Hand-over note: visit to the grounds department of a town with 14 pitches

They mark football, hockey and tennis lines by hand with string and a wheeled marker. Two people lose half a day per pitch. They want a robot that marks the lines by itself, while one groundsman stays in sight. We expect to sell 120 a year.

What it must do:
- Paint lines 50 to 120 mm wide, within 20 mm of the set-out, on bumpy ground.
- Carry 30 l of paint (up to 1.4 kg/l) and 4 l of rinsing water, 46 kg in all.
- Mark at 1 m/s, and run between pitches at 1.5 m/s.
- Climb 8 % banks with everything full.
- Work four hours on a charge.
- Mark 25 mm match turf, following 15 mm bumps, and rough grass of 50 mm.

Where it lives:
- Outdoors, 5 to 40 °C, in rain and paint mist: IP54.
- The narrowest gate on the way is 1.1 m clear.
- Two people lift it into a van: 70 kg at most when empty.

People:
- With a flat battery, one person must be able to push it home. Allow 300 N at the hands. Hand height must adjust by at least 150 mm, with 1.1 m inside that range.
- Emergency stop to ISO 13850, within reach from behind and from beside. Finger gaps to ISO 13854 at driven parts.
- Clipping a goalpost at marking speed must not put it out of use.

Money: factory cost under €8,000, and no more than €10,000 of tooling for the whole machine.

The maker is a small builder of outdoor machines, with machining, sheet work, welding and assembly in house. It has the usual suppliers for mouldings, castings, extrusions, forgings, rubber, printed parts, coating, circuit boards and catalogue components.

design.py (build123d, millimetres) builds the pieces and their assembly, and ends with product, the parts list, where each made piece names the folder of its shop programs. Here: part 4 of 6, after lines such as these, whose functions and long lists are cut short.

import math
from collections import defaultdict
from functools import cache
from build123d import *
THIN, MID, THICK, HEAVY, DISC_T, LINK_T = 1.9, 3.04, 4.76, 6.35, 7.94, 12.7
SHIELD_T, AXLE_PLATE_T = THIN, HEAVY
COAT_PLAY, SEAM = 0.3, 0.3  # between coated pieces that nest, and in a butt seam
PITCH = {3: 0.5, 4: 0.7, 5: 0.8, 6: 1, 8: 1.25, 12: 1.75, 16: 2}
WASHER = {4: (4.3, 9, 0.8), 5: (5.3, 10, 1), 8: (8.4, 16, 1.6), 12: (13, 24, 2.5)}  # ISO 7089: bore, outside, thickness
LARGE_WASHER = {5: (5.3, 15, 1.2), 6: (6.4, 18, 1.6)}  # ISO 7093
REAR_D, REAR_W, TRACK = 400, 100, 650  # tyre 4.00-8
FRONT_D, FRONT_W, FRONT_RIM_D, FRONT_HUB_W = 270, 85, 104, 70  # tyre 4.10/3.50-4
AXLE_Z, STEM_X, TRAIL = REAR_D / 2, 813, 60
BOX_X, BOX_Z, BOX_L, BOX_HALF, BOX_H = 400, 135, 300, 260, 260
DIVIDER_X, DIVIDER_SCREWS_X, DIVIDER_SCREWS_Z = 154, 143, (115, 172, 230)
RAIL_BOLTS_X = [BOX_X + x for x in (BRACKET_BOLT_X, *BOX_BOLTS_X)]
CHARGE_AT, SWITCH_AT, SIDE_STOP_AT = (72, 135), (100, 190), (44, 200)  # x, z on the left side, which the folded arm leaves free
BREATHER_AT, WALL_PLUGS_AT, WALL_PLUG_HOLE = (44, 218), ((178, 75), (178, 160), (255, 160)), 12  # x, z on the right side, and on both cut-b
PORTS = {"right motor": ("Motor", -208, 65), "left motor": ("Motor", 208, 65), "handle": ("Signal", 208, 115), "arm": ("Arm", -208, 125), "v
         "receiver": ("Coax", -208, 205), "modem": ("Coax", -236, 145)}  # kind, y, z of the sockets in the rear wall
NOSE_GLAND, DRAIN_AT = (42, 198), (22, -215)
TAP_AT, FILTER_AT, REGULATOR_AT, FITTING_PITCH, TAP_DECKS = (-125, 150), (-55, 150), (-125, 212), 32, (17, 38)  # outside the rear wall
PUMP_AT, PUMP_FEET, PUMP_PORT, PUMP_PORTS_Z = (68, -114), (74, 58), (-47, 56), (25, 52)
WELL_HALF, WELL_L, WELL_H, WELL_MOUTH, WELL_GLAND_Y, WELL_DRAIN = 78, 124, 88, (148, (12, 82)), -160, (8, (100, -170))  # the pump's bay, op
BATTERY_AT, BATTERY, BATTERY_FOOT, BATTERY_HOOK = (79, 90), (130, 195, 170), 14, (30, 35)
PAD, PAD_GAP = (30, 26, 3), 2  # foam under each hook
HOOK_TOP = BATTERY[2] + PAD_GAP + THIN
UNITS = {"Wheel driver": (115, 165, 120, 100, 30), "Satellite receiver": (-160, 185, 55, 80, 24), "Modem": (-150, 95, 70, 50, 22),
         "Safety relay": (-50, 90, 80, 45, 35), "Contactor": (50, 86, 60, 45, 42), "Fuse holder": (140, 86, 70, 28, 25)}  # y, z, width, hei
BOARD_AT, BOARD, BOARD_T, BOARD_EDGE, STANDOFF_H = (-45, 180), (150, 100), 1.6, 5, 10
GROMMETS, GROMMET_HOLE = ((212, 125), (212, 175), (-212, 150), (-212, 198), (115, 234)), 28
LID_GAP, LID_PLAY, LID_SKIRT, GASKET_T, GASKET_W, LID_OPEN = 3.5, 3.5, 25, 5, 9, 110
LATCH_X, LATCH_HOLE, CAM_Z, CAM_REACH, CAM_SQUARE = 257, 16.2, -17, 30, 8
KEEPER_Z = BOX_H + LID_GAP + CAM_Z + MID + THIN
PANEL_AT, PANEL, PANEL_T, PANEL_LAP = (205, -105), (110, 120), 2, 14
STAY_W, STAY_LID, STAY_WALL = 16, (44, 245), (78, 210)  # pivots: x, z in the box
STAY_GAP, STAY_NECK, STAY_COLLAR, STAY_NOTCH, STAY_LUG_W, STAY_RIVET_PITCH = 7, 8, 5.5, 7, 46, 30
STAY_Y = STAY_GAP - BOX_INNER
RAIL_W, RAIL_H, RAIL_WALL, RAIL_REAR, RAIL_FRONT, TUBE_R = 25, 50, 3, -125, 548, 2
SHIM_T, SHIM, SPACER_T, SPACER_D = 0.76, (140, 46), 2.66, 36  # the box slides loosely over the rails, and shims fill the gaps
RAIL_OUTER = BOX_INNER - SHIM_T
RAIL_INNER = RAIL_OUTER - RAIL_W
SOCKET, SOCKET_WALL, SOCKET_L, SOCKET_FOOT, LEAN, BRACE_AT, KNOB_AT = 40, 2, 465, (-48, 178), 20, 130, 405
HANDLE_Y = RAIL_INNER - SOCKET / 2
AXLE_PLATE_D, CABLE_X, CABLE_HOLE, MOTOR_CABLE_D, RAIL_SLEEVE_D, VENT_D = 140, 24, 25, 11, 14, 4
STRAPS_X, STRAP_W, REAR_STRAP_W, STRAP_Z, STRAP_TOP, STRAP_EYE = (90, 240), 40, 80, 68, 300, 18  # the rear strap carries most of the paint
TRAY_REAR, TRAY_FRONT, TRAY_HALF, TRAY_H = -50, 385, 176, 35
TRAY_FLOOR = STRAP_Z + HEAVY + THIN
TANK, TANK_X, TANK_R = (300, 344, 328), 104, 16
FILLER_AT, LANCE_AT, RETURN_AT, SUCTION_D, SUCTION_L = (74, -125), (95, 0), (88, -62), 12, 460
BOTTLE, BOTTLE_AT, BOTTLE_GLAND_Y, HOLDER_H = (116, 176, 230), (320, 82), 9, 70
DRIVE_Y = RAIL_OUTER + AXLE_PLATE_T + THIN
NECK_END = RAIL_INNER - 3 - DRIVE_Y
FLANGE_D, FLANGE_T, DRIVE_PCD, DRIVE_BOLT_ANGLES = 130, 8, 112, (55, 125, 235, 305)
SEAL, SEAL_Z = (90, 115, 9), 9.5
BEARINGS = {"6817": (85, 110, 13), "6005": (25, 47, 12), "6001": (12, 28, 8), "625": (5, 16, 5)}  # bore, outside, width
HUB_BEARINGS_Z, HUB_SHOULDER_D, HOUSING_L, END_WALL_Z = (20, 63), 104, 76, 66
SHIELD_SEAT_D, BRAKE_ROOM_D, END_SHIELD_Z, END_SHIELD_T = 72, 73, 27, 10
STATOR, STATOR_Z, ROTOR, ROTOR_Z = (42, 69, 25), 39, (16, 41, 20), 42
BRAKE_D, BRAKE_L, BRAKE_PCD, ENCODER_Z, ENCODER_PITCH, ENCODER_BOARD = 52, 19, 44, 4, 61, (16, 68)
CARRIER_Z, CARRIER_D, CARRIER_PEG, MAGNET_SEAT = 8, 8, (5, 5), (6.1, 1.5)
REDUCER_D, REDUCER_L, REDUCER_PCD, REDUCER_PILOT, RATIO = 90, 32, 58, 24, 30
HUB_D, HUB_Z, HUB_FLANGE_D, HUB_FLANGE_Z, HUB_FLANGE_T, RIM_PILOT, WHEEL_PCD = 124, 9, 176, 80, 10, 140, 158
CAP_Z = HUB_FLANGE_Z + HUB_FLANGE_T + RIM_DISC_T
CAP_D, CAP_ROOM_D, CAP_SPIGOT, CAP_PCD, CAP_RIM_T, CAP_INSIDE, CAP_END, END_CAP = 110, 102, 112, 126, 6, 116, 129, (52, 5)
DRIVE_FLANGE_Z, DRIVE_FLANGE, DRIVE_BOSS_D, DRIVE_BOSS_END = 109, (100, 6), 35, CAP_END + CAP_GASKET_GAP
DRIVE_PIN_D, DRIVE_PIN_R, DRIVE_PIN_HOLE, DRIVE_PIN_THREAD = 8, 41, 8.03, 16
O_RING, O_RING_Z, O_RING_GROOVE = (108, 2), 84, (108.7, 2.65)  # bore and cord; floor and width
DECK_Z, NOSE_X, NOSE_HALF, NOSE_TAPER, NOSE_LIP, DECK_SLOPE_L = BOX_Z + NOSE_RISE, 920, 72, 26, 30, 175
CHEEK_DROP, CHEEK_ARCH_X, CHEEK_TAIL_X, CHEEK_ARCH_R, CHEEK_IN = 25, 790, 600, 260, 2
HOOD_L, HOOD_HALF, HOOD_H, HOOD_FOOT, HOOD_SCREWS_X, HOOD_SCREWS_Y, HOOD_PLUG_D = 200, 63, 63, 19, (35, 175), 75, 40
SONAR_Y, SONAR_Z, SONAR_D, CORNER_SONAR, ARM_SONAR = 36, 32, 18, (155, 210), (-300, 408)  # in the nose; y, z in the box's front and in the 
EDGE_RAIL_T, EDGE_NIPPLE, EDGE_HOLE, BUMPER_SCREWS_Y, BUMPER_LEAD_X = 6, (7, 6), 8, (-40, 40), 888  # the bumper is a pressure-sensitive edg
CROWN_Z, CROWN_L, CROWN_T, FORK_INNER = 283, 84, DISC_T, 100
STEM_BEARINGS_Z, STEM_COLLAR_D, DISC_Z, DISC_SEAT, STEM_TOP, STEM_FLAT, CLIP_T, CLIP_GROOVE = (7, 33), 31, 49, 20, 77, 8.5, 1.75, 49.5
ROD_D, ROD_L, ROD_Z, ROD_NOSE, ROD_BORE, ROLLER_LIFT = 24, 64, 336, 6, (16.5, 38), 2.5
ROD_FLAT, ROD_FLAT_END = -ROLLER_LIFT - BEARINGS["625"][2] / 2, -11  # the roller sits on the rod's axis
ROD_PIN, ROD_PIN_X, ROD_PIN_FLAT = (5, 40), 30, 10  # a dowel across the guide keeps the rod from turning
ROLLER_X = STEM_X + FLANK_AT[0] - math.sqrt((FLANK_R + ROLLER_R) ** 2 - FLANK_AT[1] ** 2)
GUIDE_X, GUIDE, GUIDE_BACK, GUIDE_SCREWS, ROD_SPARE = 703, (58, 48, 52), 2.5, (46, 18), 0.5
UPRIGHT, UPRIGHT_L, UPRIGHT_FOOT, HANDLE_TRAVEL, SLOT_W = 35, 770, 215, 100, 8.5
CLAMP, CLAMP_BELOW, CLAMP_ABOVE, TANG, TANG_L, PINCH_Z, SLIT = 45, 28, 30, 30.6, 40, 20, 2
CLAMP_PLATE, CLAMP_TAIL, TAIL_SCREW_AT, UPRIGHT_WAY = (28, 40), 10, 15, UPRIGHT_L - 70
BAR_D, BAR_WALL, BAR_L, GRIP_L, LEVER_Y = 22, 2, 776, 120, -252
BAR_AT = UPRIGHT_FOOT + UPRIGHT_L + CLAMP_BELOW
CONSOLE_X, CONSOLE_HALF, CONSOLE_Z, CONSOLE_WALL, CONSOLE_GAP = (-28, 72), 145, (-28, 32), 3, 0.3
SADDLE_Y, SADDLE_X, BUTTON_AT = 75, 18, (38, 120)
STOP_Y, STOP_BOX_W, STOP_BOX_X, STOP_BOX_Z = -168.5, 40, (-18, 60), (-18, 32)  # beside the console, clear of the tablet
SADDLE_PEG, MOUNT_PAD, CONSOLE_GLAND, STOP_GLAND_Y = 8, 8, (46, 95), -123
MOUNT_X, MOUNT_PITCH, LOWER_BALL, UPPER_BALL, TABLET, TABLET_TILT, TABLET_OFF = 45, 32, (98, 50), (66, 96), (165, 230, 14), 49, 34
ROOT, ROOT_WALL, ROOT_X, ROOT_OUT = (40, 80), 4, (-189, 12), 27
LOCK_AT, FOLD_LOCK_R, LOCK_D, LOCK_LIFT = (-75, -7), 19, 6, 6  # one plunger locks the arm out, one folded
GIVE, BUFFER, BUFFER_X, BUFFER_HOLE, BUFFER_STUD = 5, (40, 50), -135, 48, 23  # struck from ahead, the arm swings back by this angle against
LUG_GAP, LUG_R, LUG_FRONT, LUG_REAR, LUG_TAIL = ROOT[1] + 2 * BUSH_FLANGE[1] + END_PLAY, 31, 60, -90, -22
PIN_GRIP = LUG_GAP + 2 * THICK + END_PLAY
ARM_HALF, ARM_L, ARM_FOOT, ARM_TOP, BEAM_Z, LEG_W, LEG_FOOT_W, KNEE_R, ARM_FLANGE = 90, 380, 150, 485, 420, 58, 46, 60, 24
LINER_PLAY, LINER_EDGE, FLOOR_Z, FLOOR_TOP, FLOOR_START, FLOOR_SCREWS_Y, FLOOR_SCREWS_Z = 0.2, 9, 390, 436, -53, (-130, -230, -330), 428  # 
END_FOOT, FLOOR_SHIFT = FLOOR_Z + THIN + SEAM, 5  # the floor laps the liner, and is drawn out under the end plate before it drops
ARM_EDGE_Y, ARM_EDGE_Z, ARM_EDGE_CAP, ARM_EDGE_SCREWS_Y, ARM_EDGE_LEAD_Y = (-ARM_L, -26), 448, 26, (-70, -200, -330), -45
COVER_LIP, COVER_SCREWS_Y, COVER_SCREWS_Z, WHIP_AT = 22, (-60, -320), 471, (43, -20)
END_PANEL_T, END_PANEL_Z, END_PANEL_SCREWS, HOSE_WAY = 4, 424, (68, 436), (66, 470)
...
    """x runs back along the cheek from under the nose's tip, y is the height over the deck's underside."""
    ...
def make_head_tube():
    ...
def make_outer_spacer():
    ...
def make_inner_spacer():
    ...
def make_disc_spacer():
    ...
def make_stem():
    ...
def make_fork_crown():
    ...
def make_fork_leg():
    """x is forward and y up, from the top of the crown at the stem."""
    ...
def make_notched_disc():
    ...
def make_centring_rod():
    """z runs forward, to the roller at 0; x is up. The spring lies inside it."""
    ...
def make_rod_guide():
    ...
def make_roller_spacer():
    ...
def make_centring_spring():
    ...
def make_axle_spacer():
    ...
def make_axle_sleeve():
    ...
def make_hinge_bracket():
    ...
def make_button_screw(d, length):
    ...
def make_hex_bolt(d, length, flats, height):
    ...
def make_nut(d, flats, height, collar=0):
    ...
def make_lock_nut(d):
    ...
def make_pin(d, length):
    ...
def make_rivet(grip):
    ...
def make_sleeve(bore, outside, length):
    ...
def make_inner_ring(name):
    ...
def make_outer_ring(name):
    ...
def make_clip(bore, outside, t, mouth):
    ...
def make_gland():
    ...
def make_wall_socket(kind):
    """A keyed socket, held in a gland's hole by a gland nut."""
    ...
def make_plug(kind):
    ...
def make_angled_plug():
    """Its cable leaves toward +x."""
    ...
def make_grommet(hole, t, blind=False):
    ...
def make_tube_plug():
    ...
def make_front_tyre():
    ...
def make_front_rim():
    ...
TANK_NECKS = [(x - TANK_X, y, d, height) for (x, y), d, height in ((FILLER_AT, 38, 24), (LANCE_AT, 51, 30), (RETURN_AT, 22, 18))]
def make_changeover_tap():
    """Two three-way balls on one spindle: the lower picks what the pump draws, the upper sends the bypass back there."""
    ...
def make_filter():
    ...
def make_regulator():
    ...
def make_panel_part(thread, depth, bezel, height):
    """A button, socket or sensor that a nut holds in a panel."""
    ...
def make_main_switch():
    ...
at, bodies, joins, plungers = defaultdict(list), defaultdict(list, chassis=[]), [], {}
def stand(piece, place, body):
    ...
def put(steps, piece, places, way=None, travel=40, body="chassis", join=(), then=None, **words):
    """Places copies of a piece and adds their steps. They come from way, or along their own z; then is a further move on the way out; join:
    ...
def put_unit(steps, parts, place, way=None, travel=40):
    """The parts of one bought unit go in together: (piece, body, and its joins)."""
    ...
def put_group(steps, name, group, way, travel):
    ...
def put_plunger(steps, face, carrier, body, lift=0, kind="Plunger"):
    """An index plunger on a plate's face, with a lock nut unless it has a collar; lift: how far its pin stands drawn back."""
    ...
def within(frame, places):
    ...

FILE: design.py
def build_frame(order):
    rails = [put(order, "Side rail", on((0, s * (RAIL_OUTER - RAIL_W / 2), AXLE_Z), X), Y * s) for s in SIDES]
    for s, rail in zip(SIDES, rails):
        put(order, "Rail sleeve", [on((x, s * RAIL_INNER, AXLE_Z), Y * s) for x in RAIL_BOLTS_X], join=(rail, "weld"))
    put(order, "Rear tube", on((RAIL_REAR + RAIL_W / 2 + 14, 0, AXLE_Z), Y), -X, 60, join=(rails[0], "weld", rails[1], "weld"))
    sockets = []
    for s, rail in zip(SIDES, rails):
        sockets.append(put(order, "Handle socket", HANDLE * Pos(0, s * HANDLE_Y, 0), Y * -s, join=(rail, "weld")))
        put(order, "Socket gusset", on((0, s * (RAIL_INNER + THICK / 2) + THICK / 2, AXLE_Z + RAIL_H / 2), -Y), Y * s, join=(rail, "weld", sockets[-1], "weld"))
        put(order, "Axle plate", on((0, s * RAIL_OUTER, AXLE_Z), Y * s), join=(rail, "weld"))
    put(order, "Socket brace", HANDLE * on((0, 0, BRACE_AT), Y), -X, 80, join=(sockets[0], "weld", sockets[1], "weld"))
    straps = [put(order, piece, on((x, 0, STRAP_Z), Z, Y), Z, 200, join=(rails[0], "weld", rails[1], "weld")) for piece, x in zip(("Rear strap", "Cradle strap"), STRAPS_X)]
    tray = put(order, "Tank tray", Pos((TRAY_REAR + TRAY_FRONT) / 2, 0, STRAP_Z + HEAVY), X, 450, join=(straps[0], "weld", straps[1], "weld"))  # only at the tray's sides, away from the straps' middles
    put(order, "Bottle holder", on((BOTTLE_AT[0] - BOTTLE[0] / 2 - 1 - THIN, BOTTLE_AT[1] - BOTTLE[1] / 2 - 1 - THIN, TRAY_FLOOR), X), Z, 80, join=(tray, "weld"))
    for s, rail in zip(SIDES, rails):
        put(order, "Tube plug", on((RAIL_REAR, s * (RAIL_OUTER - RAIL_W / 2), AXLE_Z), -X), join=(rail, "press"))


def build_box(order):
    box, well = [], []
    put(box, "Box shell", BOX)
    put(box, "Right side", BOX, -Y)  # the box's laps, corner reliefs and the gaps round the rails are laid in sealant, which is not drawn
    put(box, "Left side", BOX, Y)
    put(box, "Latch keeper", BOX * on((BOX_L - THIN, 0, KEEPER_Z), -Z, -Y), Z)
    put(well, "Pump well", BOX)  # sealed likewise
    put(well, "Gland", BOX * WELL_GLAND, travel=15)
    put(well, "Gland nut", behind([BOX * WELL_GLAND], THIN), travel=12)
    put_group(box, "pump well", well, Z, 270)
    put(box, "Rivet 4x3.8", within(BOX, SIDE_RIVETS + KEEPER_RIVETS + WELL_RIVETS), travel=15)
    put(box, "Drain plug", drain := BOX * on((*DRAIN_AT, 0), -Z), travel=15)
    put(box, "Socket nut", behind([drain], THIN), travel=12)
    put(box, "Gland", within(BOX, GLAND_PLACES), travel=15)
    for name, (kind, *_) in PORTS.items():
        put(box, f"{kind} socket", BOX * PORT_PLACES[name], travel=15)
    put(box, "Gland nut", behind(within(BOX, [*GLAND_PLACES, *PORT_PLACES.values()]), THIN), travel=12)
    for piece, place in (("Changeover tap", TAP_AT), ("Filter", FILTER_AT), ("Regulator", REGULATOR_AT)):
        put(box, piece, BOX * on((0, *place), -X, -Z))
    put(box, "Button screw M4x8", within(BOX, FITTING_SCREWS), travel=20, then=Z * 150)
    box.append({"put": [stand("Pump", BOX * Pos(*PUMP_AT, THIN), "chassis")], "path": [[0, 0, WELL_MOUTH[1][0] - THIN + 0.5], [-130, 0, 0]]})
    put(box, "Button screw M4x8", within(BOX, PUMP_SCREWS), travel=12)
    for piece, nut, (x, z), s in (("Breather", "Socket nut", BREATHER_AT, -1), ("Charge socket", "Socket nut", CHARGE_AT, 1),
                                  ("Main switch", "Panel nut", SWITCH_AT, 1), ("Stop button", "Panel nut", SIDE_STOP_AT, 1)):
        place = BOX * on((x, s * BOX_HALF, z), Y * s)
        put(box, piece, place)
        put(box, nut, behind([place], THIN))
    put(box, "Obstacle sensor", within(BOX, CORNER_SONARS))
    put(box, "Sensor nut", behind(within(BOX, CORNER_SONARS), THIN))
    for side, places in (("Right side-1", WALL_PLUGS[:3]), ("Left side-1", WALL_PLUGS[3:])):
        put(box, "Wall plug", above(within(BOX, places), -THIN), travel=10, join=(side, "snap"))
    put(box, "Loom clip", clip := BOX * BOX_CLIP, travel=20)
    put(box, "Button screw M5x12", above([clip], CLIP_WALL), travel=15)
    put(box, "Lock nut M5", behind([clip], THIN), travel=12)
    put_group(order, "box", box, X, 200)
    put(order, "Rail shim", [on((BOX_X, s * RAIL_OUTER, AXLE_Z), Y * s) for s in SIDES], -X, 150)
    put(order, "Bracket spacer", rear_bolt := on((RAIL_BOLTS_X[0], -RAIL_OUTER, AXLE_Z), -Y))
    put(order, "Hinge bracket", HINGE, -Y)
    bolts = [*above([rear_bolt], SPACER_T), *within(BOX, BOX_BOLTS)]
    put(order, "Button screw M8x45", above(bolts[:3], THICK), travel=50)
    put(order, "Button screw M8x40", bolts[3:], travel=50)
    put(order, "Lock nut M8", behind(bolts, BOX_HALF - RAIL_INNER), travel=16)


def build_nose(order):
    nose, tube = [], []
    deck = put(nose, "Nose deck", NOSE)
    for s in SIDES:
        back, out = Vector(-cos(NOSE_TAPER), s * sin(NOSE_TAPER), 0), Vector(sin(NOSE_TAPER), s * cos(NOSE_TAPER), 0)
        tip = Vector(NOSE_X, s * NOSE_HALF, DECK_Z - THICK) - out * (CHEEK_IN + (MID if s > 0 else 0))
        put(nose, "Nose cheek", on(tip, out * s, back), -Z, 60, join=(deck, "weld"))
    put(nose, "Bumper", NOSE * BUMPER, travel=15)
    put(nose, "Button screw M5x10", within(NOSE, BUMPER_SCREWS), travel=14)
    put(nose, "Deck grommet", Pos(BUMPER_LEAD_X, 0, DECK_Z - THICK), travel=10, join=(deck, "snap"))
    guide_screws = within(Pos(GUIDE_X, 0, DECK_Z), GUIDE_PLACES)
    nuts = behind(within(NOSE, HOOD_SCREWS), THIN + THICK) + behind(guide_screws, GUIDE[2] + THICK)
    put(nose, "Clinch nut M5", nuts, travel=8, join=(deck, "press"))
    head = put(tube, "Head tube", STEM)
    for k, z in enumerate(reversed(STEM_BEARINGS_Z)):
        put_unit(tube, [("Stem bearing inner", "fork"), ("Stem bearing outer", "chassis", head, "press")], STEM * Pos(0, 0, z), -Z, 50)
        if k == 0:
            between = STEM * Pos(0, 0, STEM_BEARINGS_Z[0] + BEARINGS["6005"][2])
            put(tube, "Outer spacer", between, -Z)
            put(tube, "Inner spacer", between, -Z, body="fork")
    put(tube, "Circlip", STEM * Pos(0, 0, STEM_BEARINGS_Z[0] - CLIP_T), -Z, 15, join=(head, "snap"))
    put_group(nose, "head tube", tube, -Z, 60)
    put(nose, "Button screw M6x16", within(NOSE, HEAD_SCREWS), travel=20)
    fork = []
    crown = put(fork, "Fork crown", STEM, body="fork")
    put(fork, "Stem", STEM, body="fork", join=(crown, "weld"))  # the bevel's groove is welded full from below, clear of the bearing's shoulder
    for s in SIDES:
        put(fork, "Fork leg", STEM * on((0, s * (FORK_INNER + THICK) / 2 + THICK / 2, 0), -Y), Y * s, body="fork", join=(crown, "weld"))
    wheel = []
    rim, _ = put_unit(wheel, [("Front rim", "front wheel"), ("Front tyre", "front wheel")], FRONT_AXLE)
    width = BEARINGS["6001"][2]
    for s in SIDES:
        put_unit(wheel, [("Small bearing inner", "fork"), ("Small bearing outer", "front wheel", rim, "press")], FRONT_AXLE * Pos(0, 0, s * (FRONT_HUB_W - width) / 2 - width / 2), Y * s, 20)
        if s < 0:
            put(wheel, "Axle sleeve", FRONT_AXLE * Pos(0, 0, width - FRONT_HUB_W / 2), Y, 70, body="fork")
    put_group(fork, "front wheel", wheel, -X, 200)
    put(fork, "Axle spacer", [FRONT_AXLE * Pos(0, 0, z) for z in (-FORK_INNER / 2, FRONT_HUB_W / 2)], -Z, 30, body="fork")
    bolt = FRONT_AXLE * Pos(0, 0, -FORK_INNER / 2 - THICK) * Rot(180, 0, 0)
    put(fork, "Axle bolt", bolt, travel=135, body="fork")
    put(fork, "Washer M12", behind([bolt], FORK_INNER + 2 * THICK), travel=25, body="fork")
    put(fork, "Lock nut M12", behind([bolt], FORK_INNER + 2 * THICK + WASHER[12][2]), travel=25, body="fork")
    put_group(nose, "fork", fork, -Z, 90)
    put(nose, "Disc spacer", STEM * Pos(0, 0, STEM_BEARINGS_Z[1] + BEARINGS["6005"][2]), body="fork")
    put(nose, "Notched disc", STEM * Pos(0, 0, DISC_Z), body="fork")
    put(nose, "Lock nut M16", STEM * Pos(0, 0, DISC_Z + DISC_T), travel=25, body="fork")
    device, rod_place = [], on((ROLLER_X, 0, ROD_Z), X, Z)
    guide = put(device, "Rod guide", guide_place := Pos(GUIDE_X, 0, DECK_Z))
    put(device, "Centring spring", on((GUIDE_X + GUIDE_BACK, 0, ROD_Z), X), travel=55)
    put(device, "Centring rod", rod_place, travel=60, body="centring rod")
    put(device, "Dowel 5x40", guide_place * GUIDE_PIN, -Y, 50, join=(guide, "press"))
    roller = Pos(ROLLER_X, 0, ROD_Z + ROD_FLAT + ROLLER_LIFT)
    put(device, "Roller spacer", roller * Pos(0, 0, -ROLLER_LIFT), body="centring rod")
    put_unit(device, [("Roller inner", "centring rod"), ("Roller outer", "roller")], roller)
    put(device, "Cap screw M5x14", roller * Pos(0, 0, BEARINGS["625"][2]), travel=20, body="centring rod")
    put_group(nose, "centring device", device, -X, 30)
    put(nose, "Washer M5", guide_screws, travel=5)
    put(nose, "Cap screw M5x60", above(guide_screws, WASHER[5][2]), travel=65)
    put_group(order, "nose", nose, X, 100)
    put(order, "Button screw M6x20", within(NOSE, NOSE_SCREWS), travel=25)
    put(order, "Large washer M6", behind(within(NOSE, NOSE_SCREWS), THICK + THIN), travel=60, then=Z * 400)
    put(order, "Lock nut M6", behind(within(NOSE, NOSE_SCREWS), THICK + THIN + LARGE_WASHER[6][2]), travel=16)
    hood, sonars = [], [NOSE * on((HOOD_L + THIN, s * SONAR_Y, SONAR_Z), X) for s in SIDES]
    cover = put(hood, "Nose housing", NOSE)
    put(hood, "Housing plug", Pos(STEM_X, 0, DECK_Z + HOOD_H - THIN), travel=10, join=(cover, "snap"))  # over the stem's nut
    put(hood, "Nose plate", NOSE * on((HOOD_L, 0, SONAR_Z), X))
    put(hood, "Rivet 4x3.8", within(NOSE, NOSE_RIVETS), travel=15)
    put(hood, "Obstacle sensor", sonars)
    put(hood, "Sensor nut", behind(sonars, 2 * THIN))
    put_group(order, "nose housing", hood, Z, 80)
    put(order, "Button screw M5x10", within(NOSE, HOOD_SCREWS), travel=14)

def build_drive(order, side, name):
    """One wheel drive, from its housing outward. Gives the copies that the product names."""
    frame, out, wheel, output, rotor = on((0, side * DRIVE_Y, AXLE_Z), Y * side), Y * side, f"{name} wheel", f"{name} output", f"{name} rotor"
    z = lambda height: frame * Pos(0, 0, height)
    outward = lambda points: [frame * Pos(p) for p in points]
    inward = lambda points: behind(outward(points), 0)
    drive, spindle, cover_steps, hub_steps, cap_steps = [], [], [], [], []
    housing = put(drive, "Motor housing", frame)
    stator = put(drive, "Wheel stator", z(STATOR_Z), -out, 70, join=(housing, "glue"))
    shaft = put(spindle, "Rotor shaft", frame, body=rotor)
    magnets = put(spindle, "Wheel rotor", z(ROTOR_Z), -out, 55, body=rotor, join=(shaft, "glue"))
    for height, way in ((END_WALL_Z, out), (END_SHIELD_Z + END_SHIELD_T - BEARINGS["6001"][2], -out)):
        put_unit(spindle, [("Small bearing inner", rotor, shaft, "press"), ("Small bearing outer", "chassis")], z(height), way, 35)
    holder = put(spindle, "Magnet carrier", frame, -out, 15, body=rotor, join=(shaft, "glue"))
    put(spindle, "Encoder magnet", z(CARRIER_Z + MAGNET_SEAT[1] - 2.5), -out, 10, body=rotor, join=(holder, "glue"))
    put_group(drive, f"{name} spindle", spindle, -out, 95)
    put(drive, "End shield", z(END_SHIELD_Z), -out)
    put(drive, "Dog screw", within(frame, SHIELD_SCREWS), travel=12)  # sunk under the seat, and shut in by the hub's spacer
    put_unit(drive, [("Brake", "chassis"), ("Brake disc", rotor)], z(END_SHIELD_Z - BRAKE_L), -out)
    put(drive, "Button screw M3x25", inward(circle_of(BRAKE_PCD, (60, 180, 300), END_SHIELD_Z - BRAKE_L + 3)))
    put(drive, "Spacer post", inward(circle_of(ENCODER_PITCH, (90, 270), END_SHIELD_Z)))
    put(drive, "Encoder board", z(ENCODER_Z - BOARD_T), -out, 15)
    put(drive, "Button screw M3x8", inward(circle_of(ENCODER_PITCH, (90, 270), ENCODER_Z - BOARD_T)), travel=12)
    put(drive, "Dowel 5x14", outward(circle_of(DRIVE_PCD, (90, 270), -7)), -out, 15, join=(housing, "press"))
    cover = put(cover_steps, "Drive cover", z(-THIN))
    tube = put(cover_steps, "Socket neck", neck := frame * Pos(CABLE_X, 0, 0), join=(cover, "glue"))
    put(cover_steps, "Motor socket", socket := neck * Pos(0, 0, NECK_END) * Rot(180, 0, 0), travel=15)
    put_group(drive, f"{name} drive cover", cover_steps, -out, 15)  # laid in sealant, which is not drawn
    put(drive, "Button screw M4x8", inward(circle_of(DRIVE_PCD, (0, 180), -THIN)), travel=12)
    hub = put(hub_steps, "Wheel hub", frame, body=wheel)
    for height, way in zip(HUB_BEARINGS_Z, (-out, out)):
        put_unit(hub_steps, [("Hub bearing inner", "chassis"), ("Hub bearing outer", wheel, hub, "press")], z(height), way, 35)
        if way == -out:
            put(hub_steps, "Housing spacer", z(height + BEARINGS["6817"][2]), travel=70)
    put(hub_steps, "Hub seal", z(SEAL_Z), -out, 15, body=wheel, join=(hub, "press"))  # drawn as a plain ring, without its lip
    put_group(drive, f"{name} hub", hub_steps, out, 90)
    _, sun, carrier = put_unit(drive, [("Reducer", "chassis"), ("Reducer input", rotor), ("Reducer output", output)], z(HOUSING_L))
    put(drive, "Cap screw M5x35", outward(circle_of(REDUCER_PCD, (45, 135, 225, 315), HOUSING_L + REDUCER_L - 5)), travel=45)
    put(drive, "Key", z(DRIVE_FLANGE_Z + 0.5), X, 15, body=output, join=(carrier, "press"))
    flange = put(drive, "Drive flange", frame, travel=30, body=output)
    cap = put(cap_steps, "Hub cap", frame, body=wheel)
    put(cap_steps, "Hub cap bush", z(CAP_INSIDE), -out, 45, body=wheel, join=(cap, "press"))
    put(cap_steps, "Hub O-ring", z(O_RING_Z), -out, 15, body=wheel)
    guide, pin = put_unit(cap_steps, [("Drive pin body", wheel), ("Drive pin", f"{name} drive pin")], pin_place := frame * Pos(0, -DRIVE_PIN_R, CAP_END), travel=25)
    put_group(drive, f"{name} hub cap", cap_steps, out, 60)
    put(drive, "Button screw M5x14", outward(circle_of(CAP_PCD, range(0, 360, 60), CAP_Z + CAP_RIM_T)), travel=45, body=wheel)
    put(drive, "End cap gasket", z(CAP_END), body=output)
    put(drive, "End cap", z(DRIVE_BOSS_END), body=output)  # clamps the drive flange on the shaft's shoulder
    put(drive, "Button screw M8x20", z(DRIVE_BOSS_END + END_CAP[1]), travel=25, body=output)
    put_group(order, f"{name} drive", drive, out, 60)
    put(order, "Cap screw M6x16", inward(circle_of(DRIVE_PCD, DRIVE_BOLT_ANGLES, -THIN - AXLE_PLATE_T)), travel=90, then=Z * 400)
    put(order, "Cable bush", on((CABLE_X, side * RAIL_INNER, AXLE_Z), out), -out, 55, join=(f"Side rail-{SIDES.index(side) + 1}", "press", tube, "press"))
    put(order, "Drive plug", socket, travel=15)
    _, tread = put_unit(order, [("Rear rim", wheel), ("Rear tyre", wheel)], z(TRACK / 2 - DRIVE_Y), travel=150)
    put(order, "Wheel ring", z(CAP_Z), travel=70, body=wheel)
    put(order, "Button screw M6x20", outward(circle_of(WHEEL_PCD, range(30, 360, 60), CAP_Z + THICK)), travel=30, body=wheel)
    return {"stator": stator, "rotor": magnets, "input": sun, "output": carrier, "tyre": tread, "flange": flange, "pin": pin, "pin body": guide, "pin place": pin_place}


def build_inside(order):
    panel, face = [], DIVIDER_X + THIN
    divider = put(panel, "Divider", BOX)
    put(panel, "Clinch nut M4", behind(within(BOX, DIVIDER_SCREWS), 2 * THIN + COAT_PLAY), travel=8, join=(divider, "press"))
    put(panel, "Standoff", [BOX * on((DIVIDER_X, BOARD_AT[0] + u, BOARD_AT[1] + v), X) for u, v in board_holes()], -X, 15, join=(divider, "press"))
    put(panel, "Grommet", [BOX * on((DIVIDER_X, y, z), X) for y, z in GROMMETS], travel=10, join=(divider, "snap"))
    for name, (y, z, *_) in UNITS.items():
        put(panel, name, BOX * on((face, y, z), X, -Z))
        put(panel, "Button screw M4x8", within(BOX, unit_screws(name)), travel=12)
    board = BOX * on((DIVIDER_X + STANDOFF_H, *BOARD_AT), X)
    put(panel, "Controller board", board)
    put(panel, "Button screw M3x8", [board * Pos(u, v, BOARD_T) for u, v in board_holes()], travel=12)
    put_group(order, "electronics panel", panel, Z, 270)
    put(order, "Button screw M4x8", within(BOX, DIVIDER_SCREWS), travel=12)
    pack, foot = [], BOX * Pos(*BATTERY_AT, THIN)
    put(pack, "Battery tray", foot)
    put(pack, "Battery", foot * Pos(0, 0, THIN))
    for s, nut in zip(SIDES, behind(within(BOX, BATTERY_SCREWS), 3 * THIN)):
        hook = []
        strap = put(hook, "Battery strap", leg := foot * on((0, s * STRAP_HALF, THIN), Z, X * s))
        put(hook, "Battery pad", leg * Pos(0, PAD[1] / 2 + 1 - BATTERY_HOOK[1], HOOK_TOP - THIN - PAD[2]), -Z, 10, join=(strap, "glue"))
        put(hook, "Clinch nut M5", nut, travel=8, join=(strap, "press"))
        put_group(pack, f"battery hook {len(at['Battery strap'])}", hook, Z, 190)
    put_group(order, "battery", pack, Z, 270)
    put(order, "Button screw M5x10", within(BOX, BATTERY_SCREWS), travel=14)


def build_lid(order):
    top, axis = [], BOX * Pos(PIANO_AXIS[0], 0, PIANO_AXIS[1])
    lid = put(top, "Lid", LID, body="lid")
    put(top, "Inset panel", LID * Pos(*PANEL_AT, THIN), body="lid", join=(lid, "glue"))  # bedded in silicone; the rivets hold it
    put(top, "Rivet 4x3.9", within(LID, PANEL_RIVETS), travel=15, body="lid")
    put_unit(top, [("Wall leaf", "chassis"), ("Lid leaf", "lid")], axis)
    put(top, "Rivet 4x3.1", within(LID, LID_LEAF_RIVETS), travel=15, body="lid")
    latch = LID * Pos(LATCH_X, 0, THIN)
    put_unit(top, [("Latch body", "lid"), ("Latch handle", "latch")], latch)
    put(top, "Gland nut", behind([latch], THIN), travel=25, body="lid")
    put(top, "Latch cam", LID * Pos(LATCH_X, 0, CAM_Z), -Z, body="latch")
    put(top, "Washer M5", LID * Pos(LATCH_X, 0, CAM_Z) * Rot(180, 0, 0), body="latch")
    put(top, "Button screw M5x10", LID * Pos(LATCH_X, 0, CAM_Z - 1) * Rot(180, 0, 0), travel=14, body="latch")
    stay, pivot = [], BOX * on((STAY_LID[0], STAY_LUG_Y, STAY_LID[1]), -Y)
    put(stay, "Stay lug", LID * Pos(STAY_LID[0], STAY_LUG_Y, 0) * Rot(0, 180, 0), body="lid")
    put(stay, "Stay bush", pivot, travel=5, body="lid")
    put(stay, "Lid stay", BOX * on((STAY_LID[0], STAY_Y + THIN, STAY_LID[1]), -Y, Vector(STAY_WALL[0] - STAY_LID[0], 0, STAY_WALL[1] - STAY_LID[1])), travel=5, body="stay")
    reach, screw, washer = STAY_COLLAR + THIN + 0.2, BOX * STAY_SCREW, LARGE_WASHER[5][2]
    put(stay, "Stay pin", behind([screw], THIN + washer), travel=15)
    put(stay, "Large washer M5", behind([screw], THIN), -Y, 5)
    put(stay, "Washer M5", pivot * Pos(0, 0, reach), travel=5, body="lid")
    put(stay, "Button screw M5x20", pivot * Pos(0, 0, reach + 1), travel=25, body="lid")
    put(stay, "Lock nut M5", behind([pivot], THIN), travel=12, body="lid")
    put_group(top, "stay", stay, -Z, 40)
    put(top, "Rivet 4x3.8", within(LID, STAY_RIVETS), travel=15, body="lid")
    put(top, "Lid gasket", LID * Pos(0, 0, -GASKET_T), -Z, 30, body="lid", join=(lid, "glue"))
    put(top, "Lid glide", within(LID, LID_GLIDES), travel=10, body="lid", join=(lid, "snap"))  # keep the skirt off the walls
    order += [{"group": "lid", "steps": top}, {"put": ["@lid"], "path": [[0.2 - LID_PLAY, 0, 0], [0, 0, 150]]}]  # in the shop the hinge and the stay's pin are fastened with the lid open
    put(order, "Rivet 4x3.1", within(BOX, WALL_LEAF_RIVETS), travel=15)
    put(order, "Large washer M5", screw, travel=5)
    put(order, "Button screw M5x12", above([screw], washer), travel=20)


def build_head(arm):
    """The floating shields and the nozzle, on their bracket."""
    head, float_steps, y = [], [], lambda x, y, z, way=Y: HEAD * on((x, y, z), way)
    bracket = put(head, "Head bracket", HEAD, body="head")
    put(head, "Head block", HEAD, Y, body="head")
    put(head, "Button screw M5x16", within(HEAD, HEAD_BLOCK_SCREWS), travel=20, body="head")
    put(head, "Spring post", y(SPRING_POST[0], SPRING_Y, SPRING_POST[1]), travel=12, body="head", join=(bracket, "press"))
    put(head, "Float pin", pin := y(0, HEAD_PLATE_Y, 0, -Y), travel=20, body="head")
    put(head, "Lock nut M8", behind([pin], THICK), travel=15, body="head")
    put_plunger(head, y(PARK_AT[0], HEAD_PLATE_Y + THICK, PARK_AT[1]), "head", "head latch", LOCK_LIFT, "Short plunger")
    link = put(float_steps, "Float link", y(0, LINK_Y + LINK_T, 0, -Y), body="float")
    put(float_steps, "Float bush", [y(0, LINK_Y + LINK_T, 0), y(0, LINK_Y, 0, -Y)], travel=10, body="float", join=(link, "press"))
    put(float_steps, "Stop post", y(STOP_PIN[0], SPRING_Y, STOP_PIN[1]), travel=15, body="float", join=(link, "press"))
    put(float_steps, "Cross rod", [y(x, LINK_Y + LINK_T - 1, z) for x, z in CROSS_RODS], -Y, 20, body="float")
    shield = lambda across, rake: y(CROSS_ROD[0], across, CROSS_ROD[1], -Y) * Rot(0, 0, rake)
    nuts = lambda across, rods=CROSS_RODS: put(float_steps, "Thin nut M8", [y(x, across, z, -Y) for x, z in rods], travel=150, body="float")
    nuts(SHIELD_GAP / 2 + SHIELD_T + THIN_NUT)
    put(float_steps, "Shield", shield(SHIELD_GAP / 2 + SHIELD_T, INNER_SHIELD_SET), travel=150, body="float")
    nuts(SHIELD_GAP / 2)
    nuts(NOZZLE_BLOCK_W / 2 + THIN_NUT, CROSS_RODS[:1])
    spray = []
    put(spray, "Nozzle block", HEAD, body="float")
    lance = HEAD * Pos(LANCE_X, 0, LANCE_Z)
    put(spray, "Nozzle lance", lance, travel=110, body="nozzle")
    put(spray, "Lance elbow", lance * Pos(0, 0, LANCE_L), travel=12, body="nozzle")
    put(spray, "Spray valve", lance, -Z, 12, body="nozzle")
    put(spray, "Nozzle", lance * Pos(0, 0, -30), -Z, 12, body="nozzle")
    put(spray, "Thumb screw", y(LANCE_X + (LANCE_D - 0.1) / 2 + 12, 0, sum(NOZZLE_BLOCK_Z) / 2, X), travel=15, body="thumb screw")
    put_group(float_steps, "spray unit", spray, -Y, 100)
    nuts(-NOZZLE_BLOCK_W / 2, CROSS_RODS[:1])
    nuts(THIN_NUT - SHIELD_GAP / 2)
    put(float_steps, "Shield", shield(-SHIELD_GAP / 2, 0), travel=40, body="float")
    put(float_steps, "Wing nut", [y(x, -SHIELD_GAP / 2 - SHIELD_T, z, -Y) for x, z in CROSS_RODS], travel=40, body="float")
    put_group(head, "float", float_steps, -Y, 30)
    put(head, "Large washer M6", above([pin], JOURNAL_END), travel=5, body="head")
    put(head, "Button screw M6x12", above([pin], JOURNAL_END + LARGE_WASHER[6][2]), travel=15, body="head")
    low, high = Vector(SPRING_ENDS[0]), Vector(SPRING_ENDS[1])
    put(head, "Float spring", on(low + (high - low).normalized() * 2, high - low), Y, 15, body="head")
    put_group(arm, "spray head", head, -Z, HEAD_DROP + HEAD_BLOCK_H + 5)
    put(arm, "Large washer M6", foot := y(HEAD_STRUTS_X[0], STRUT_Y, STRUT_FOOT - PIVOT_Z, -Z), travel=5, body="carriage")
    put(arm, "Button screw M6x12", above([foot], LARGE_WASHER[6][2]), travel=15, body="carriage")
    put(arm, "Thumb screw", y(HEAD_STRUTS_X[0] - (STRUT_SEAT - 0.1) / 2 - 12, STRUT_Y, HEAD_BLOCK_Z, -X), travel=15, body="height screw")


SPRING_ENDS = [tuple((HEAD * Pos(x, SPRING_Y, z)).position) for x, z in (STOP_PIN, SPRING_POST)]


def build_arm(order):
    arm, slide, front_steps, root_steps, motor_steps, idler_steps, floor_steps = [], [], [], [], [], [], []
    screw = lambda steps, piece, places, travel=20: put(steps, piece, within(ARM, places), travel=travel, body="arm")
    back = put(arm, "Arm back", ARM, body="arm")
    screw(arm, "Gland", ARM_GLANDS, 15)
    screw(arm, "Gland nut", behind(ARM_GLANDS, MID), 12)
    put(arm, "Clinch nut M5", behind([ARM * ARM_CLIP], MID), travel=8, body="arm", join=(back, "press"))
    put(arm, "Hose grommet", ARM * on((HOSE_WAY[0], 0, HOSE_WAY[1]), -Y), travel=10, body="arm", join=(back, "snap"))
    for steps, piece, x, screws in ((arm, "Arm cheek", -ARM_HALF, COVER_SCREWS[:2]), (front_steps, "Front cheek", ARM_HALF - MID, COVER_SCREWS[2:])):
        cheek = put(steps, piece, ARM * on((x, 0, 0), X), -X, body="arm")
        put(steps, "Clinch nut M4", behind(within(ARM, screws), THIN + COAT_PLAY + MID), travel=8, body="arm", join=(cheek, "press"))
    put(front_steps, "Arm edge", ARM * on((ARM_HALF, 0, ARM_EDGE_Z), X), travel=15, body="arm")
    screw(front_steps, "Button screw M5x8", [on((ARM_HALF - MID, y, ARM_EDGE_Z), -X) for y in ARM_EDGE_SCREWS_Y], 12)
    put_group(arm, "front cheek", front_steps, X, 40)
    screw(arm, "Rivet 4x6.1", ARM_RIVETS, 15)
    root = put(root_steps, "Arm root", HINGE * on((0, ROOT[0] / 2 - ROOT_OUT, 0), X), body="arm")
    put(root_steps, "Flanged bush", [HINGE * on((0, 0, s * ROOT[1] / 2), Z * s) for s in SIDES], travel=10, body="arm", join=(root, "press"))
    put_group(arm, "arm root", root_steps, Y, 30)
    put(arm, "Root plate", ARM, -Y, 60, body="arm")
    screw(arm, "Button screw M6x20", ROOT_SCREWS, 25)
    for screws, way in ((ROOT_SCREWS[:2], X * -40), (ROOT_SCREWS[2:], X * 80)):
        put(arm, "Lock nut M6", behind(within(ARM, screws), THICK + MID + ROOT_WALL), travel=11, body="arm", then=way)
    buffer, seat = [], HINGE * on((BUFFER_X, ROOT_WALL - ROOT_OUT, 0), Y)
    put(arm, "Washer M8", seat, travel=50, body="arm")  # sets how hard the buffer holds the arm against its lock
    put(buffer, "Arm buffer", above([seat], WASHER[8][2] + THIN_NUT), body="arm")
    put(buffer, "Thin nut M8", above([seat], WASHER[8][2]), -Y, 30, body="arm")
    put_group(arm, "arm buffer", buffer, Y, 70)
    angle = put(motor_steps, "Motor shelf", ARM * Pos(0, -MID, SHELF_Z) * Rot(180, 0, 0), body="arm")
    put(motor_steps, "Clinch nut M5", behind(within(ARM, SHELF_SCREWS[0]), 2 * MID), travel=8, body="arm", join=(angle, "press"))
    put_unit(motor_steps, [("Slide motor", "arm"), ("Slide motor shaft", "pulley")], ARM * Pos(BELT_X, MOTOR_Y, SHELF_Z - MID), -Z)
    screw(motor_steps, "Button screw M3x8", MOTOR_SCREWS, 12)
    put(motor_steps, "Drive pulley", ARM * Pos(BELT_X, MOTOR_Y, SLIDE_Z), body="pulley")
    put(motor_steps, "Set screw M3x5", ARM * on((BELT_X + 8, MOTOR_Y, SLIDE_Z - 10), X), travel=10, body="pulley")
    put(motor_steps, "Home switch", ARM * Pos(*HOME_AT, SLIDE_Z - CARRIAGE_T / 2 - 1), -Z, 15, body="arm")
    put(motor_steps, "Fine nut M8", ARM * on((*HOME_AT, SHELF_Z - MID), -Z), body="arm")
    put_group(arm, "slide drive", motor_steps, -Y, 60)
    screw(arm, "Button screw M5x10", SHELF_SCREWS[0])
    put(arm, "Arm junction", ARM * on((JUNCTION_AT[0], -MID, JUNCTION_AT[1]), -Y), travel=60, body="arm")
    screw(arm, "Button screw M4x10", JUNCTION_SCREWS, 14)
    put(arm, "Arm liner", ARM, -Y, 60, body="arm")
    screw(arm, "Rivet 4x8.2", LEG_RIVETS, 15)
    screw(arm, "Rivet 4x6.7", FOOT_RIVETS, 15)
    put(arm, "Guide rod", [ARM * on((x, -MID, SLIDE_Z), -Y) for x in GUIDE_RODS_X], body="arm")
    screw(arm, "Button screw M6x16", ROD_SCREWS[0])
    put(arm, "Inner stop", ARM * on((GUIDE_RODS_X[1], -MID, SLIDE_Z), -Y), travel=360, body="arm", join=("Guide rod-2", "press"))
    carriage = put(slide, "Carriage", CARRIAGE, body="carriage")
    for y, way in zip(CARRIAGE_Y, (-Y, Y)):
        put(slide, "Slide bush", [CARRIAGE * on((x, y, 0), -way) for x in GUIDE_RODS_X], way, 20, body="carriage", join=(carriage, "press"))
    put(slide, "Belt clamp", CARRIAGE, -X, body="carriage")
    put(slide, "Washer M4", within(CARRIAGE, BELT_CLAMP_SCREWS), travel=5, body="carriage")
    put(slide, "Button screw M4x20", above(within(CARRIAGE, BELT_CLAMP_SCREWS), WASHER[4][2]), travel=25, body="carriage")
    put(slide, "Strut", [CARRIAGE * Pos(x, STRUT_Y, STRUT_FOOT - SLIDE_Z) for x in STRUTS_X], -Z, body="carriage")
    put(slide, "Cap screw M6x40", [CARRIAGE * Pos(x, STRUT_Y, CARRIAGE_T / 2) for x in STRUTS_X], travel=45, body="carriage")
    post = CARRIAGE * Pos(NOZZLE_X, 0, CARRIAGE_T / 2)
    put(slide, "Antenna post", post, body="carriage")
    put(slide, "Button screw M8x40", behind([post], CARRIAGE_T), travel=45, body="carriage")
    put_group(arm, "carriage", slide, -Y, 220)
    put(arm, "Outer stop", ARM * on((GUIDE_RODS_X[1], MID - ARM_L, SLIDE_Z), Y), -Y, body="arm", join=("Guide rod-2", "press"))
    end = put(idler_steps, "Arm end", ARM, body="arm")
    put(idler_steps, "Hose grommet", ARM * on((HOSE_WAY[0], -ARM_L, HOSE_WAY[1]), Y), travel=10, body="arm", join=(end, "snap"))
    put(idler_steps, "Clinch nut M4", behind(within(ARM, PANEL_SCREWS), END_PANEL_T + MID), travel=8, body="arm", join=(end, "press"))
    angle = put(idler_steps, "Idler shelf", ARM * Pos(sum(SHELF_X), MID - ARM_L, SHELF_Z) * Rot(0, 180, 0), Y, body="arm")
    put(idler_steps, "Clinch nut M5", behind(within(ARM, SHELF_SCREWS[1]), 2 * MID), travel=8, body="arm", join=(angle, "press"))
    screw(idler_steps, "Button screw M5x10", SHELF_SCREWS[1])
    idler = ARM * Pos(BELT_X, MOTOR_Y - BELT_SPAN, SLIDE_Z)
    put_unit(idler_steps, [("Idler axle", "arm"), ("Idler", "idler")], idler)
    put(idler_steps, "Cap screw M5x35", idler * Pos(0, 0, 8), body="arm")
    put(idler_steps, "Lock nut M5", behind([idler], SLIDE_Z - SHELF_Z + MID), travel=12, body="arm")
    put_group(arm, "arm end", idler_steps, -Y, 60)
    screw(arm, "Button screw M6x16", ROD_SCREWS[1])
    screw(arm, "Rivet 4x6.1", END_RIVETS, 15)
    put(arm, "Belt", ARM * Pos(BELT_X, MOTOR_Y - BELT_SPAN / 2, SLIDE_Z), body="arm", in_place="wound")  # a closed belt, laid over both pulleys with the idler slack
    put(arm, "Belt keeper", CARRIAGE, body="carriage")
    put(arm, "Washer M4", within(CARRIAGE, BELT_KEEPER_SCREWS), travel=5, body="carriage")
    put(arm, "Button screw M4x12", above(within(CARRIAGE, BELT_KEEPER_SCREWS), WASHER[4][2]), travel=16, body="carriage")
    lips = lambda x, y, z: [ARM * Pos(x, y, z) * Rot(0, 0, turn) for turn in (0, 180)]
    floor = put(floor_steps, "Arm floor", ARM, body="arm")
    put(floor_steps, "Clinch nut M4", behind(within(ARM, FLOOR_SCREWS), MID + COAT_PLAY + THIN), travel=8, body="arm", join=(floor, "press"))
    for place in (p for x in STRUTS_X for p in lips(x, SLIDE_Y + STRUT_Y, FLOOR_Z + THIN)):
        put(floor_steps, "Floor wiper", place, body="arm", join=(floor, "glue"))
    screw(floor_steps, "Obstacle sensor", [FLOOR_SONAR], 40)
    screw(floor_steps, "Sensor nut", behind([FLOOR_SONAR], THIN), 40)
    arm += [{"group": "arm floor", "steps": floor_steps}, {"put": ["@arm floor"], "path": [[0, -FLOOR_SHIFT, 0], [0, 0, -160]]}]
    screw(arm, "Button screw M4x8", FLOOR_SCREWS, 12)
    put(arm, "End panel", ARM * on((0, -ARM_L, 0), -Y), body="arm")
    screw(arm, "Button screw M4x10", PANEL_SCREWS, 14)
    build_head(arm)
    lid, whip = [], ARM * Pos(*WHIP_AT, ARM_TOP)
    cover = put(lid, "Arm cover", ARM, body="arm")
    for place in lips(NOZZLE_X, SLIDE_Y, ARM_TOP):
        put(lid, "Slot wiper", place, body="arm", join=(cover, "glue"))
    put(lid, "Whip antenna", whip, body="arm")
    put(lid, "Fine nut M8", behind([whip], THIN), travel=12, body="arm")
    put_group(arm, "arm cover", lid, Z, 60)
    for piece, place in zip(("Twin clip", "Cable clip"), COVER_SCREWS):
        screw(arm, piece, [place * Rot(0, 0, 180)])
    screw(arm, "Button screw M4x10", above(COVER_SCREWS[:2], CLIP_WALL), 14)
    screw(arm, "Button screw M4x8", COVER_SCREWS[2:], 12)
    screw(arm, "Loom clip", [ARM_CLIP])
    screw(arm, "Button screw M5x10", above([ARM_CLIP], CLIP_WALL), 14)
    put(arm, "Antenna", post * Pos(0, 0, POST_L), travel=20, body="carriage")
    put_group(order, "arm", arm, -Y, 80)
    top = HINGE * Pos(0, 0, LUG_GAP / 2 + THICK)
    put(order, "Hinge pin", top, travel=100)
    put(order, "E-clip", top * Pos(0, 0, -PIN_GRIP - 1.05) * Rot(0, 0, 90), -Y, 20, join=("Hinge pin-1", "snap"))
    put_plunger(order, top * Pos(*LOCK_AT, 0), "chassis", "arm lock")
    put_plunger(order, top * Pos(0, -FOLD_LOCK_R, 0), "chassis", "fold lock", LOCK_LIFT)

def build_handle(order):
    handle, up = [], HANDLE.z_axis.direction
    put(handle, "Crossbar", BAR * on((0, -BAR_L / 2, 0), Y, Z), body="handle")
    put(handle, "Stop box", BAR * Pos(0, STOP_Y, 0), -Y, 250, body="handle", join=("Crossbar-1", "clamp"))
    put(handle, "Stop button", BAR * Pos(BUTTON_AT[0], STOP_Y, STOP_BOX_Z[1]), body="handle")
    for s in SIDES:
        top = HANDLE * Pos(0.5, s * HANDLE_Y, BAR_AT)
        put(handle, "Bar clamp", top, Y * s, 210, body="handle", join=("Crossbar-1", "clamp"))
        put(handle, "Cap screw M6x40", top * on((CLAMP / 2, 0, PINCH_Z), X), travel=45, body="handle")
        upright = put(handle, "Upright", foot := HANDLE * Pos(0.5, s * HANDLE_Y, UPRIGHT_FOOT), -up, 50, body="handle")
        put(handle, "Upright grommet" if s > 0 else "Blind grommet", foot * on((UPRIGHT / 2 - SOCKET_WALL, 0, UPRIGHT_WAY), X), travel=10, body="handle", join=(upright, "snap"))
        bolt = top * on((0, s * UPRIGHT / 2, -CLAMP_BELOW - TANG_L / 2), Y * s)
        put(handle, "Button screw M6x45", bolt, travel=50, body="handle")
        put(handle, "Lock nut M6", behind([bolt], UPRIGHT), travel=14, body="handle")
    put_unit(handle, [("Lever clamp", "handle", "Crossbar-1", "clamp"), ("Spray lever", "spray lever")], LEVER, travel=150)
    put(handle, "Grip", [BAR * on((0, s * (BAR_L / 2 + 3 - GRIP_L), 0), Y * s) for s in SIDES], travel=125, body="handle", join=("Crossbar-1", "press"))
    console, base = [], []
    top = put(console, "Console top", BAR, body="handle")
    put(console, "Insert", [BAR * on((*p, CONSOLE_GAP), -Z) for p in CONSOLE_SCREWS], travel=12, body="handle", join=(top, "press"))  # melted in hot
    put(console, "Reset button", button := BAR * Pos(*BUTTON_AT, CONSOLE_Z[1]), body="handle")
    put(console, "Button nut", behind([button], CONSOLE_WALL), body="handle")
    arm = stand("Tablet arm", BAR, "handle")
    console.append({"put": [arm, cradle := stand("Tablet cradle", CRADLE, "tablet")], "from": [0, 0, 1], "travel": 30})
    screws = [BAR * on((MOUNT_X, s * MOUNT_PITCH / 2, CONSOLE_Z[1] - MOUNT_PAD), -Z) for s in SIDES]
    put(console, "Washer M5", screws, travel=5, body="handle")
    put(console, "Button screw M5x16", above(screws, WASHER[5][2]), travel=20, body="handle")
    put_group(handle, "console", console, Z, 40)
    put(base, "Console base", BAR, body="handle", join=("Crossbar-1", "clamp"))
    put(base, "Gland", within(BAR, CONSOLE_GLANDS), travel=15, body="handle")
    put(base, "Gland nut", behind(within(BAR, CONSOLE_GLANDS), CONSOLE_WALL), travel=12, body="handle")
    put(base, "Drain plug", drain := BAR * CONSOLE_DRAIN, travel=15, body="handle")
    put(base, "Socket nut", behind([drain], CONSOLE_WALL), travel=12, body="handle")
    put_group(handle, "console base", base, -Z, 40)
    put(handle, "Cap screw M4x30", [BAR * on((*p, CONSOLE_Z[0] + 7), -Z) for p in CONSOLE_SCREWS], body="handle")
    for s in SIDES:
        put(order, "Clamp plate", HANDLE * on((SOCKET / 2 - 2 * SOCKET_WALL - DISC_T, s * HANDLE_Y, KNOB_AT), X), up, SOCKET_L + 10)
        screw = HANDLE * on((SOCKET / 2, s * HANDLE_Y, TAIL_SCREW_AT), X)
        put(order, "Tail spacer", above([screw], -2 * SOCKET_WALL), -up, 25)
        put(order, "Button screw M5x12", screw, travel=16)
    put_group(order, "handle", handle, up, SOCKET_L - UPRIGHT_FOOT + 10)
    for s, name in zip(SIDES, ("right", "left")):
        put(order, "Star knob", HANDLE * on((SOCKET / 2, s * HANDLE_Y, KNOB_AT), X), travel=20, body=f"{name} knob")
    put(order, "Tablet", CRADLE * Pos(0, 0, TABLET_OFF), Y, 190, body="tablet", join=(cradle, "clamp"))


LEVER = BAR * on((0, LEVER_Y, 0), -Y, (sin(15), 0, -cos(15)))
CRADLE = BAR * Pos(UPPER_BALL[0], 0, UPPER_BALL[1]) * Rot(0, -TABLET_TILT, 0)
TANK_TOP = TRAY_FLOOR + TANK[2]
SUCTION_TOP = TRAY_FLOOR + 10 + SUCTION_L


def build_tanks(order):
    put(order, "Flush bottle", Pos(*BOTTLE_AT, TRAY_FLOOR), travel=330, join=("Tank tray-1", "rests"))
    put(order, "Bottle cap", Pos(*BOTTLE_AT, TRAY_FLOOR + BOTTLE[2] + 24))
    put(order, "Tank", Pos(TANK_X, 0, TRAY_FLOOR), travel=330, join=("Tank tray-1", "rests"))
    caps = [put(order, piece, Pos(x + TANK_X, y, TANK_TOP + height)) for piece, (x, y, _, height) in zip(("Filler cap", "Lance cap", "Return cap"), TANK_NECKS)]
    lance = put(order, "Suction lance", Pos(*LANCE_AT, SUCTION_TOP - SUCTION_L), travel=400, join=(caps[1], "press"))  # the cap's gland is screwed tight on it
    put(order, "Suction elbow", Pos(*LANCE_AT, SUCTION_TOP - 14) * Rot(0, 0, 45), join=(lance, "press"))  # held by the elbow's collet and sealed by its O-ring


def build():
    # Screws that have no lock nut, and the cross rods, go in with thread locker, and ports with thread sealant; neither is listed as a join
    order = []
    build_frame(order)
    build_box(order)
    build_nose(order)
    drives = {name: build_drive(order, side, name) for side, name in zip(SIDES, ("right", "left"))}
    build_inside(order)
    build_lid(order)
    build_arm(order)
    build_handle(order)
    for name, (kind, *_) in PORTS.items():
        put(order, f"{kind} plug", BOX * PORT_PLACES[name], travel=15)
    build_tanks(order)
    return order, drives


# ---------------------------------------------------------------- the tables of the product

def made(material, finish, *names, **words):
    return {name: {"folder": name.lower().replace(" ", "_"), "material": material, "finish": finish, **words} for name in names}


def bought(what, finish, grams=None, threads=(), **words):
    return {"bought": what, "finish": finish, **({"grams": grams} if grams else {}), **({"threads": list(threads)} if threads else {}), **words}


def thread(d, start, end, male=False, pitch=None):
    """Along z between two heights, or between two points."""
    point = lambda p: list(p) if isinstance(p, tuple) else [0, 0, p]
    return {"male": male, "d": d, "pitch": pitch or PITCH[d], "from": point(start), "to": point(end)}


def taps(d, points, depth):
    return [thread(d, (*p[:2], z := p[2] if len(p) > 2 else 0), (*p[:2], z + depth)) for p in points]


def standard_parts():
    kinds = {"Button screw": "ISO7380", "Cap screw": "ISO4762", "Set screw": "ISO4026", "Lock nut": "ISO7040", "Thin nut": "ISO4035", "Washer": "ISO7089",
             "Clinch nut": "CLINCH", "Dowel": "ISO2338", "Rivet": "RIVET"}
    return {name: bought(f"{kinds[kind]} {name.split()[-1]}", *(("aluminium",) if kind == "Rivet" else ("stainless steel",)))
            for name in at if (kind := name.rpartition(" ")[0]) in kinds}


def run(d, finish, *points):
    """A cable or hose through its corners, which are rounded to over three diameters. A body's name changes the body that holds the points after it."""
    body, way = "chassis", []
    for p in points:
        body = p if isinstance(p, str) else body
        way += [] if isinstance(p, str) else [(body, Vector(p))]
    legs = [(b[1] - a[1]).normalized() for a, b in zip(way, way[1:])]
    through = [(*way[0], legs[0])]
    for (body, corner), a, b in zip(way[1:], legs, legs[1:]):
        reach = 3.15 * d * tan(a.get_angle(b) / 2)
        through += [(body, corner - a * reach, a), (body, corner + b * reach, b)] if reach > 0.5 else [(body, corner, a)]
    through.append((*way[-1], legs[-1]))
    return {"d": d, "finish": finish, "through": [[body, [round(v, 2) for v in p], [round(v, 3) for v in u]] for body, p, u in through]}


def alongside(points, offset):
    """The corners of a lead that keeps its place in a loom through these."""
    points = [Vector(p) for p in points]
    legs, way = [(b - a).normalized() for a, b in zip(points, points[1:])], [points[0] + offset]
    for corner, a, b in zip(points[1:], legs, [*legs[1:], legs[-1]]):
        way.append(way[-1] + a * ((corner - way[-1]).dot(a + b) / a.dot(a + b)))
    return way


def joint(name, kind, carrier, point, axis, limits=None, moves=None, **words):
    return {"name": name, "type": kind, "on": carrier, "moves": moves or name, "at": list(point.position if isinstance(point, Location) else point), "axis": list(axis),
            **({"range": list(limits)} if limits else {}), **words}


if __name__ == "__main__":
    order, drives = build()
    assembly = Compound(children=[
        *[place * make_side_rail() for place in at["Side rail"]],  # Side rail
        *[place * make_rail_sleeve() for place in at["Rail sleeve"]],  # Rail sleeve
        *[place * make_rear_tube() for place in at["Rear tube"]],  # Rear tube
        *[place * make_handle_socket() for place in at["Handle socket"]],  # Handle socket
        *[place * make_socket_gusset() for place in at["Socket gusset"]],  # Socket gusset
        *[place * make_axle_plate() for place in at["Axle plate"]],  # Axle plate
        *[place * make_socket_brace() for place in at["Socket brace"]],  # Socket brace
        *[place * make_cradle_strap() for place in at["Cradle strap"]],  # Cradle strap
        *[place * make_rear_strap() for place in at["Rear strap"]],  # Rear strap
        *[place * make_tank_tray() for place in at["Tank tray"]],  # Tank tray
        *[place * make_bottle_holder() for place in at["Bottle holder"]],  # Bottle holder
        *[place * make_tube_plug() for place in at["Tube plug"]],  # Tube plug
        *[place * make_box_shell() for place in at["Box shell"]],  # Box shell
        *[place * make_right_side() for place in at["Right side"]],  # Right side
        *[place * make_left_side() for place in at["Left side"]],  # Left side
        *[place * make_latch_keeper() for place in at["Latch keeper"]],  # Latch keeper
        *[place * make_pump_well() for place in at["Pump well"]],  # Pump well
        *[place * make_rail_shim() for place in at["Rail shim"]],  # Rail shim
        *[place * make_bracket_spacer() for place in at["Bracket spacer"]],  # Bracket spacer
        *[place * make_panel_part(12, 10, 17, 6) for place in at["Drain plug"]],  # Drain plug
        *[place * make_rivet(3.8) for place in at["Rivet 4x3.8"]],  # Rivet 4x3.8
        *[place * make_gland() for place in at["Gland"]],  # Gland
        *[place * make_nut(16, 22, 5) for place in at["Gland nut"]],  # Gland nut
        *[place * make_wall_socket("Motor") for place in at["Motor socket"]],  # Motor socket
        *[place * make_wall_socket("Signal") for place in at["Signal socket"]],  # Signal socket
        *[place * make_wall_socket("Arm") for place in at["Arm socket"]],  # Arm socket
        *[place * make_wall_socket("Coax") for place in at["Coax socket"]],  # Coax socket
        *[place * make_plug("Motor") for place in at["Motor plug"]],  # Motor plug
        *[place * make_angled_plug() for place in at["Drive plug"]],  # Drive plug
        *[place * make_plug("Arm") for place in at["Arm plug"]],  # Arm plug
        *[place * make_plug("Signal") for place in at["Signal plug"]],  # Signal plug
        *[place * make_plug("Coax") for place in at["Coax plug"]],  # Coax plug
        *[place * make_changeover_tap() for place in at["Changeover tap"]],  # Changeover tap
        *[place * make_filter() for place in at["Filter"]],  # Filter
        *[place * make_regulator() for place in at["Regulator"]],  # Regulator
        *[place * make_button_screw(4, 8) for place in at["Button screw M4x8"]],  # Button screw M4x8
        *[place * make_panel_part(12, 16, 17, 4) for place in at["Charge socket"]],  # Charge socket
        *[place * make_panel_part(12, 10, 17, 4) for place in at["Breather"]],  # Breather
        *[place * make_grommet(WALL_PLUG_HOLE, THIN, blind=True) for place in at["Wall plug"]],  # Wall plug
        *[place * make_nut(12, 15, 3) for place in at["Socket nut"]],  # Socket nut
        *[place * make_main_switch() for place in at["Main switch"]],  # Main switch
        *[place * make_nut(22, 27, 5) for place in at["Panel nut"]],  # Panel nut
        *[place * make_hinge_bracket() for place in at["Hinge bracket"]],  # Hinge bracket
        *[place * make_button_screw(8, 45) for place in at["Button screw M8x45"]],  # Button screw M8x45
        *[place * make_button_screw(8, 40) for place in at["Button screw M8x40"]],  # Button screw M8x40
        *[place * make_lock_nut(8) for place in at["Lock nut M8"]],  # Lock nut M8
        *[place * make_nose_deck() for place in at["Nose deck"]],  # Nose deck
        *[place * make_nose_cheek() for place in at["Nose cheek"]],  # Nose cheek
        *[place * make_head_tube() for place in at["Head tube"]],  # Head tube
        *[place * make_inner_ring("6005") for place in at["Stem bearing inner"]],  # Stem bearing inner
        *[place * make_outer_ring("6005") for place in at["Stem bearing outer"]],  # Stem bearing outer
        *[place * make_outer_spacer() for place in at["Outer spacer"]],  # Outer spacer
        *[place * make_inner_spacer() for place in at["Inner spacer"]],  # Inner spacer
        *[place * make_clip(41, CLIP_GROOVE, CLIP_T, 8) for place in at["Circlip"]],  # Circlip
        *[place * make_button_screw(6, 16) for place in at["Button screw M6x16"]],  # Button screw M6x16
        *[place * make_fork_crown() for place in at["Fork crown"]],  # Fork crown
        *[place * make_fork_leg() for place in at["Fork leg"]],  # Fork leg
        *[place * make_stem() for place in at["Stem"]],  # Stem
        *[place * make_front_rim() for place in at["Front rim"]],  # Front rim
        *[place * make_front_tyre() for place in at["Front tyre"]],  # Front tyre
        *[place * make_inner_ring("6001") for place in at["Small bearing inner"]],  # Small bearing inner
        *[place * make_outer_ring("6001") for place in at["Small bearing outer"]],  # Small bearing outer
        *[place * make_axle_sleeve() for place in at["Axle sleeve"]],  # Axle sleeve
        *[place * make_axle_spacer() for place in at["Axle spacer"]],  # Axle spacer
        *[place * make_hex_bolt(12, 130, 18, 7.5) for place in at["Axle bolt"]],  # Axle bolt
        *[place * make_sleeve(*WASHER[12]) for place in at["Washer M12"]],  # Washer M12
        *[place * make_lock_nut(12) for place in at["Lock nut M12"]],  # Lock nut M12
        *[place * make_disc_spacer() for place in at["Disc spacer"]],  # Disc spacer
        *[place * make_notched_disc() for place in at["Notched disc"]],  # Notched disc
        *[place * make_lock_nut(16) for place in at["Lock nut M16"]],  # Lock nut M16
        *[place * make_rod_guide() for place in at["Rod guide"]],  # Rod guide
        *[place * make_centring_spring() for place in at["Centring spring"]],  # Centring spring
        *[place * make_centring_rod() for place in at["Centring rod"]],  # Centring rod
        *[place * make_pin(*ROD_PIN) for place in at["Dowel 5x40"]],  # Dowel 5x40
        *[place * make_roller_spacer() for place in at["Roller spacer"]],  # Roller spacer
        *[place * make_inner_ring("625") for place in at["Roller inner"]],  # Roller inner
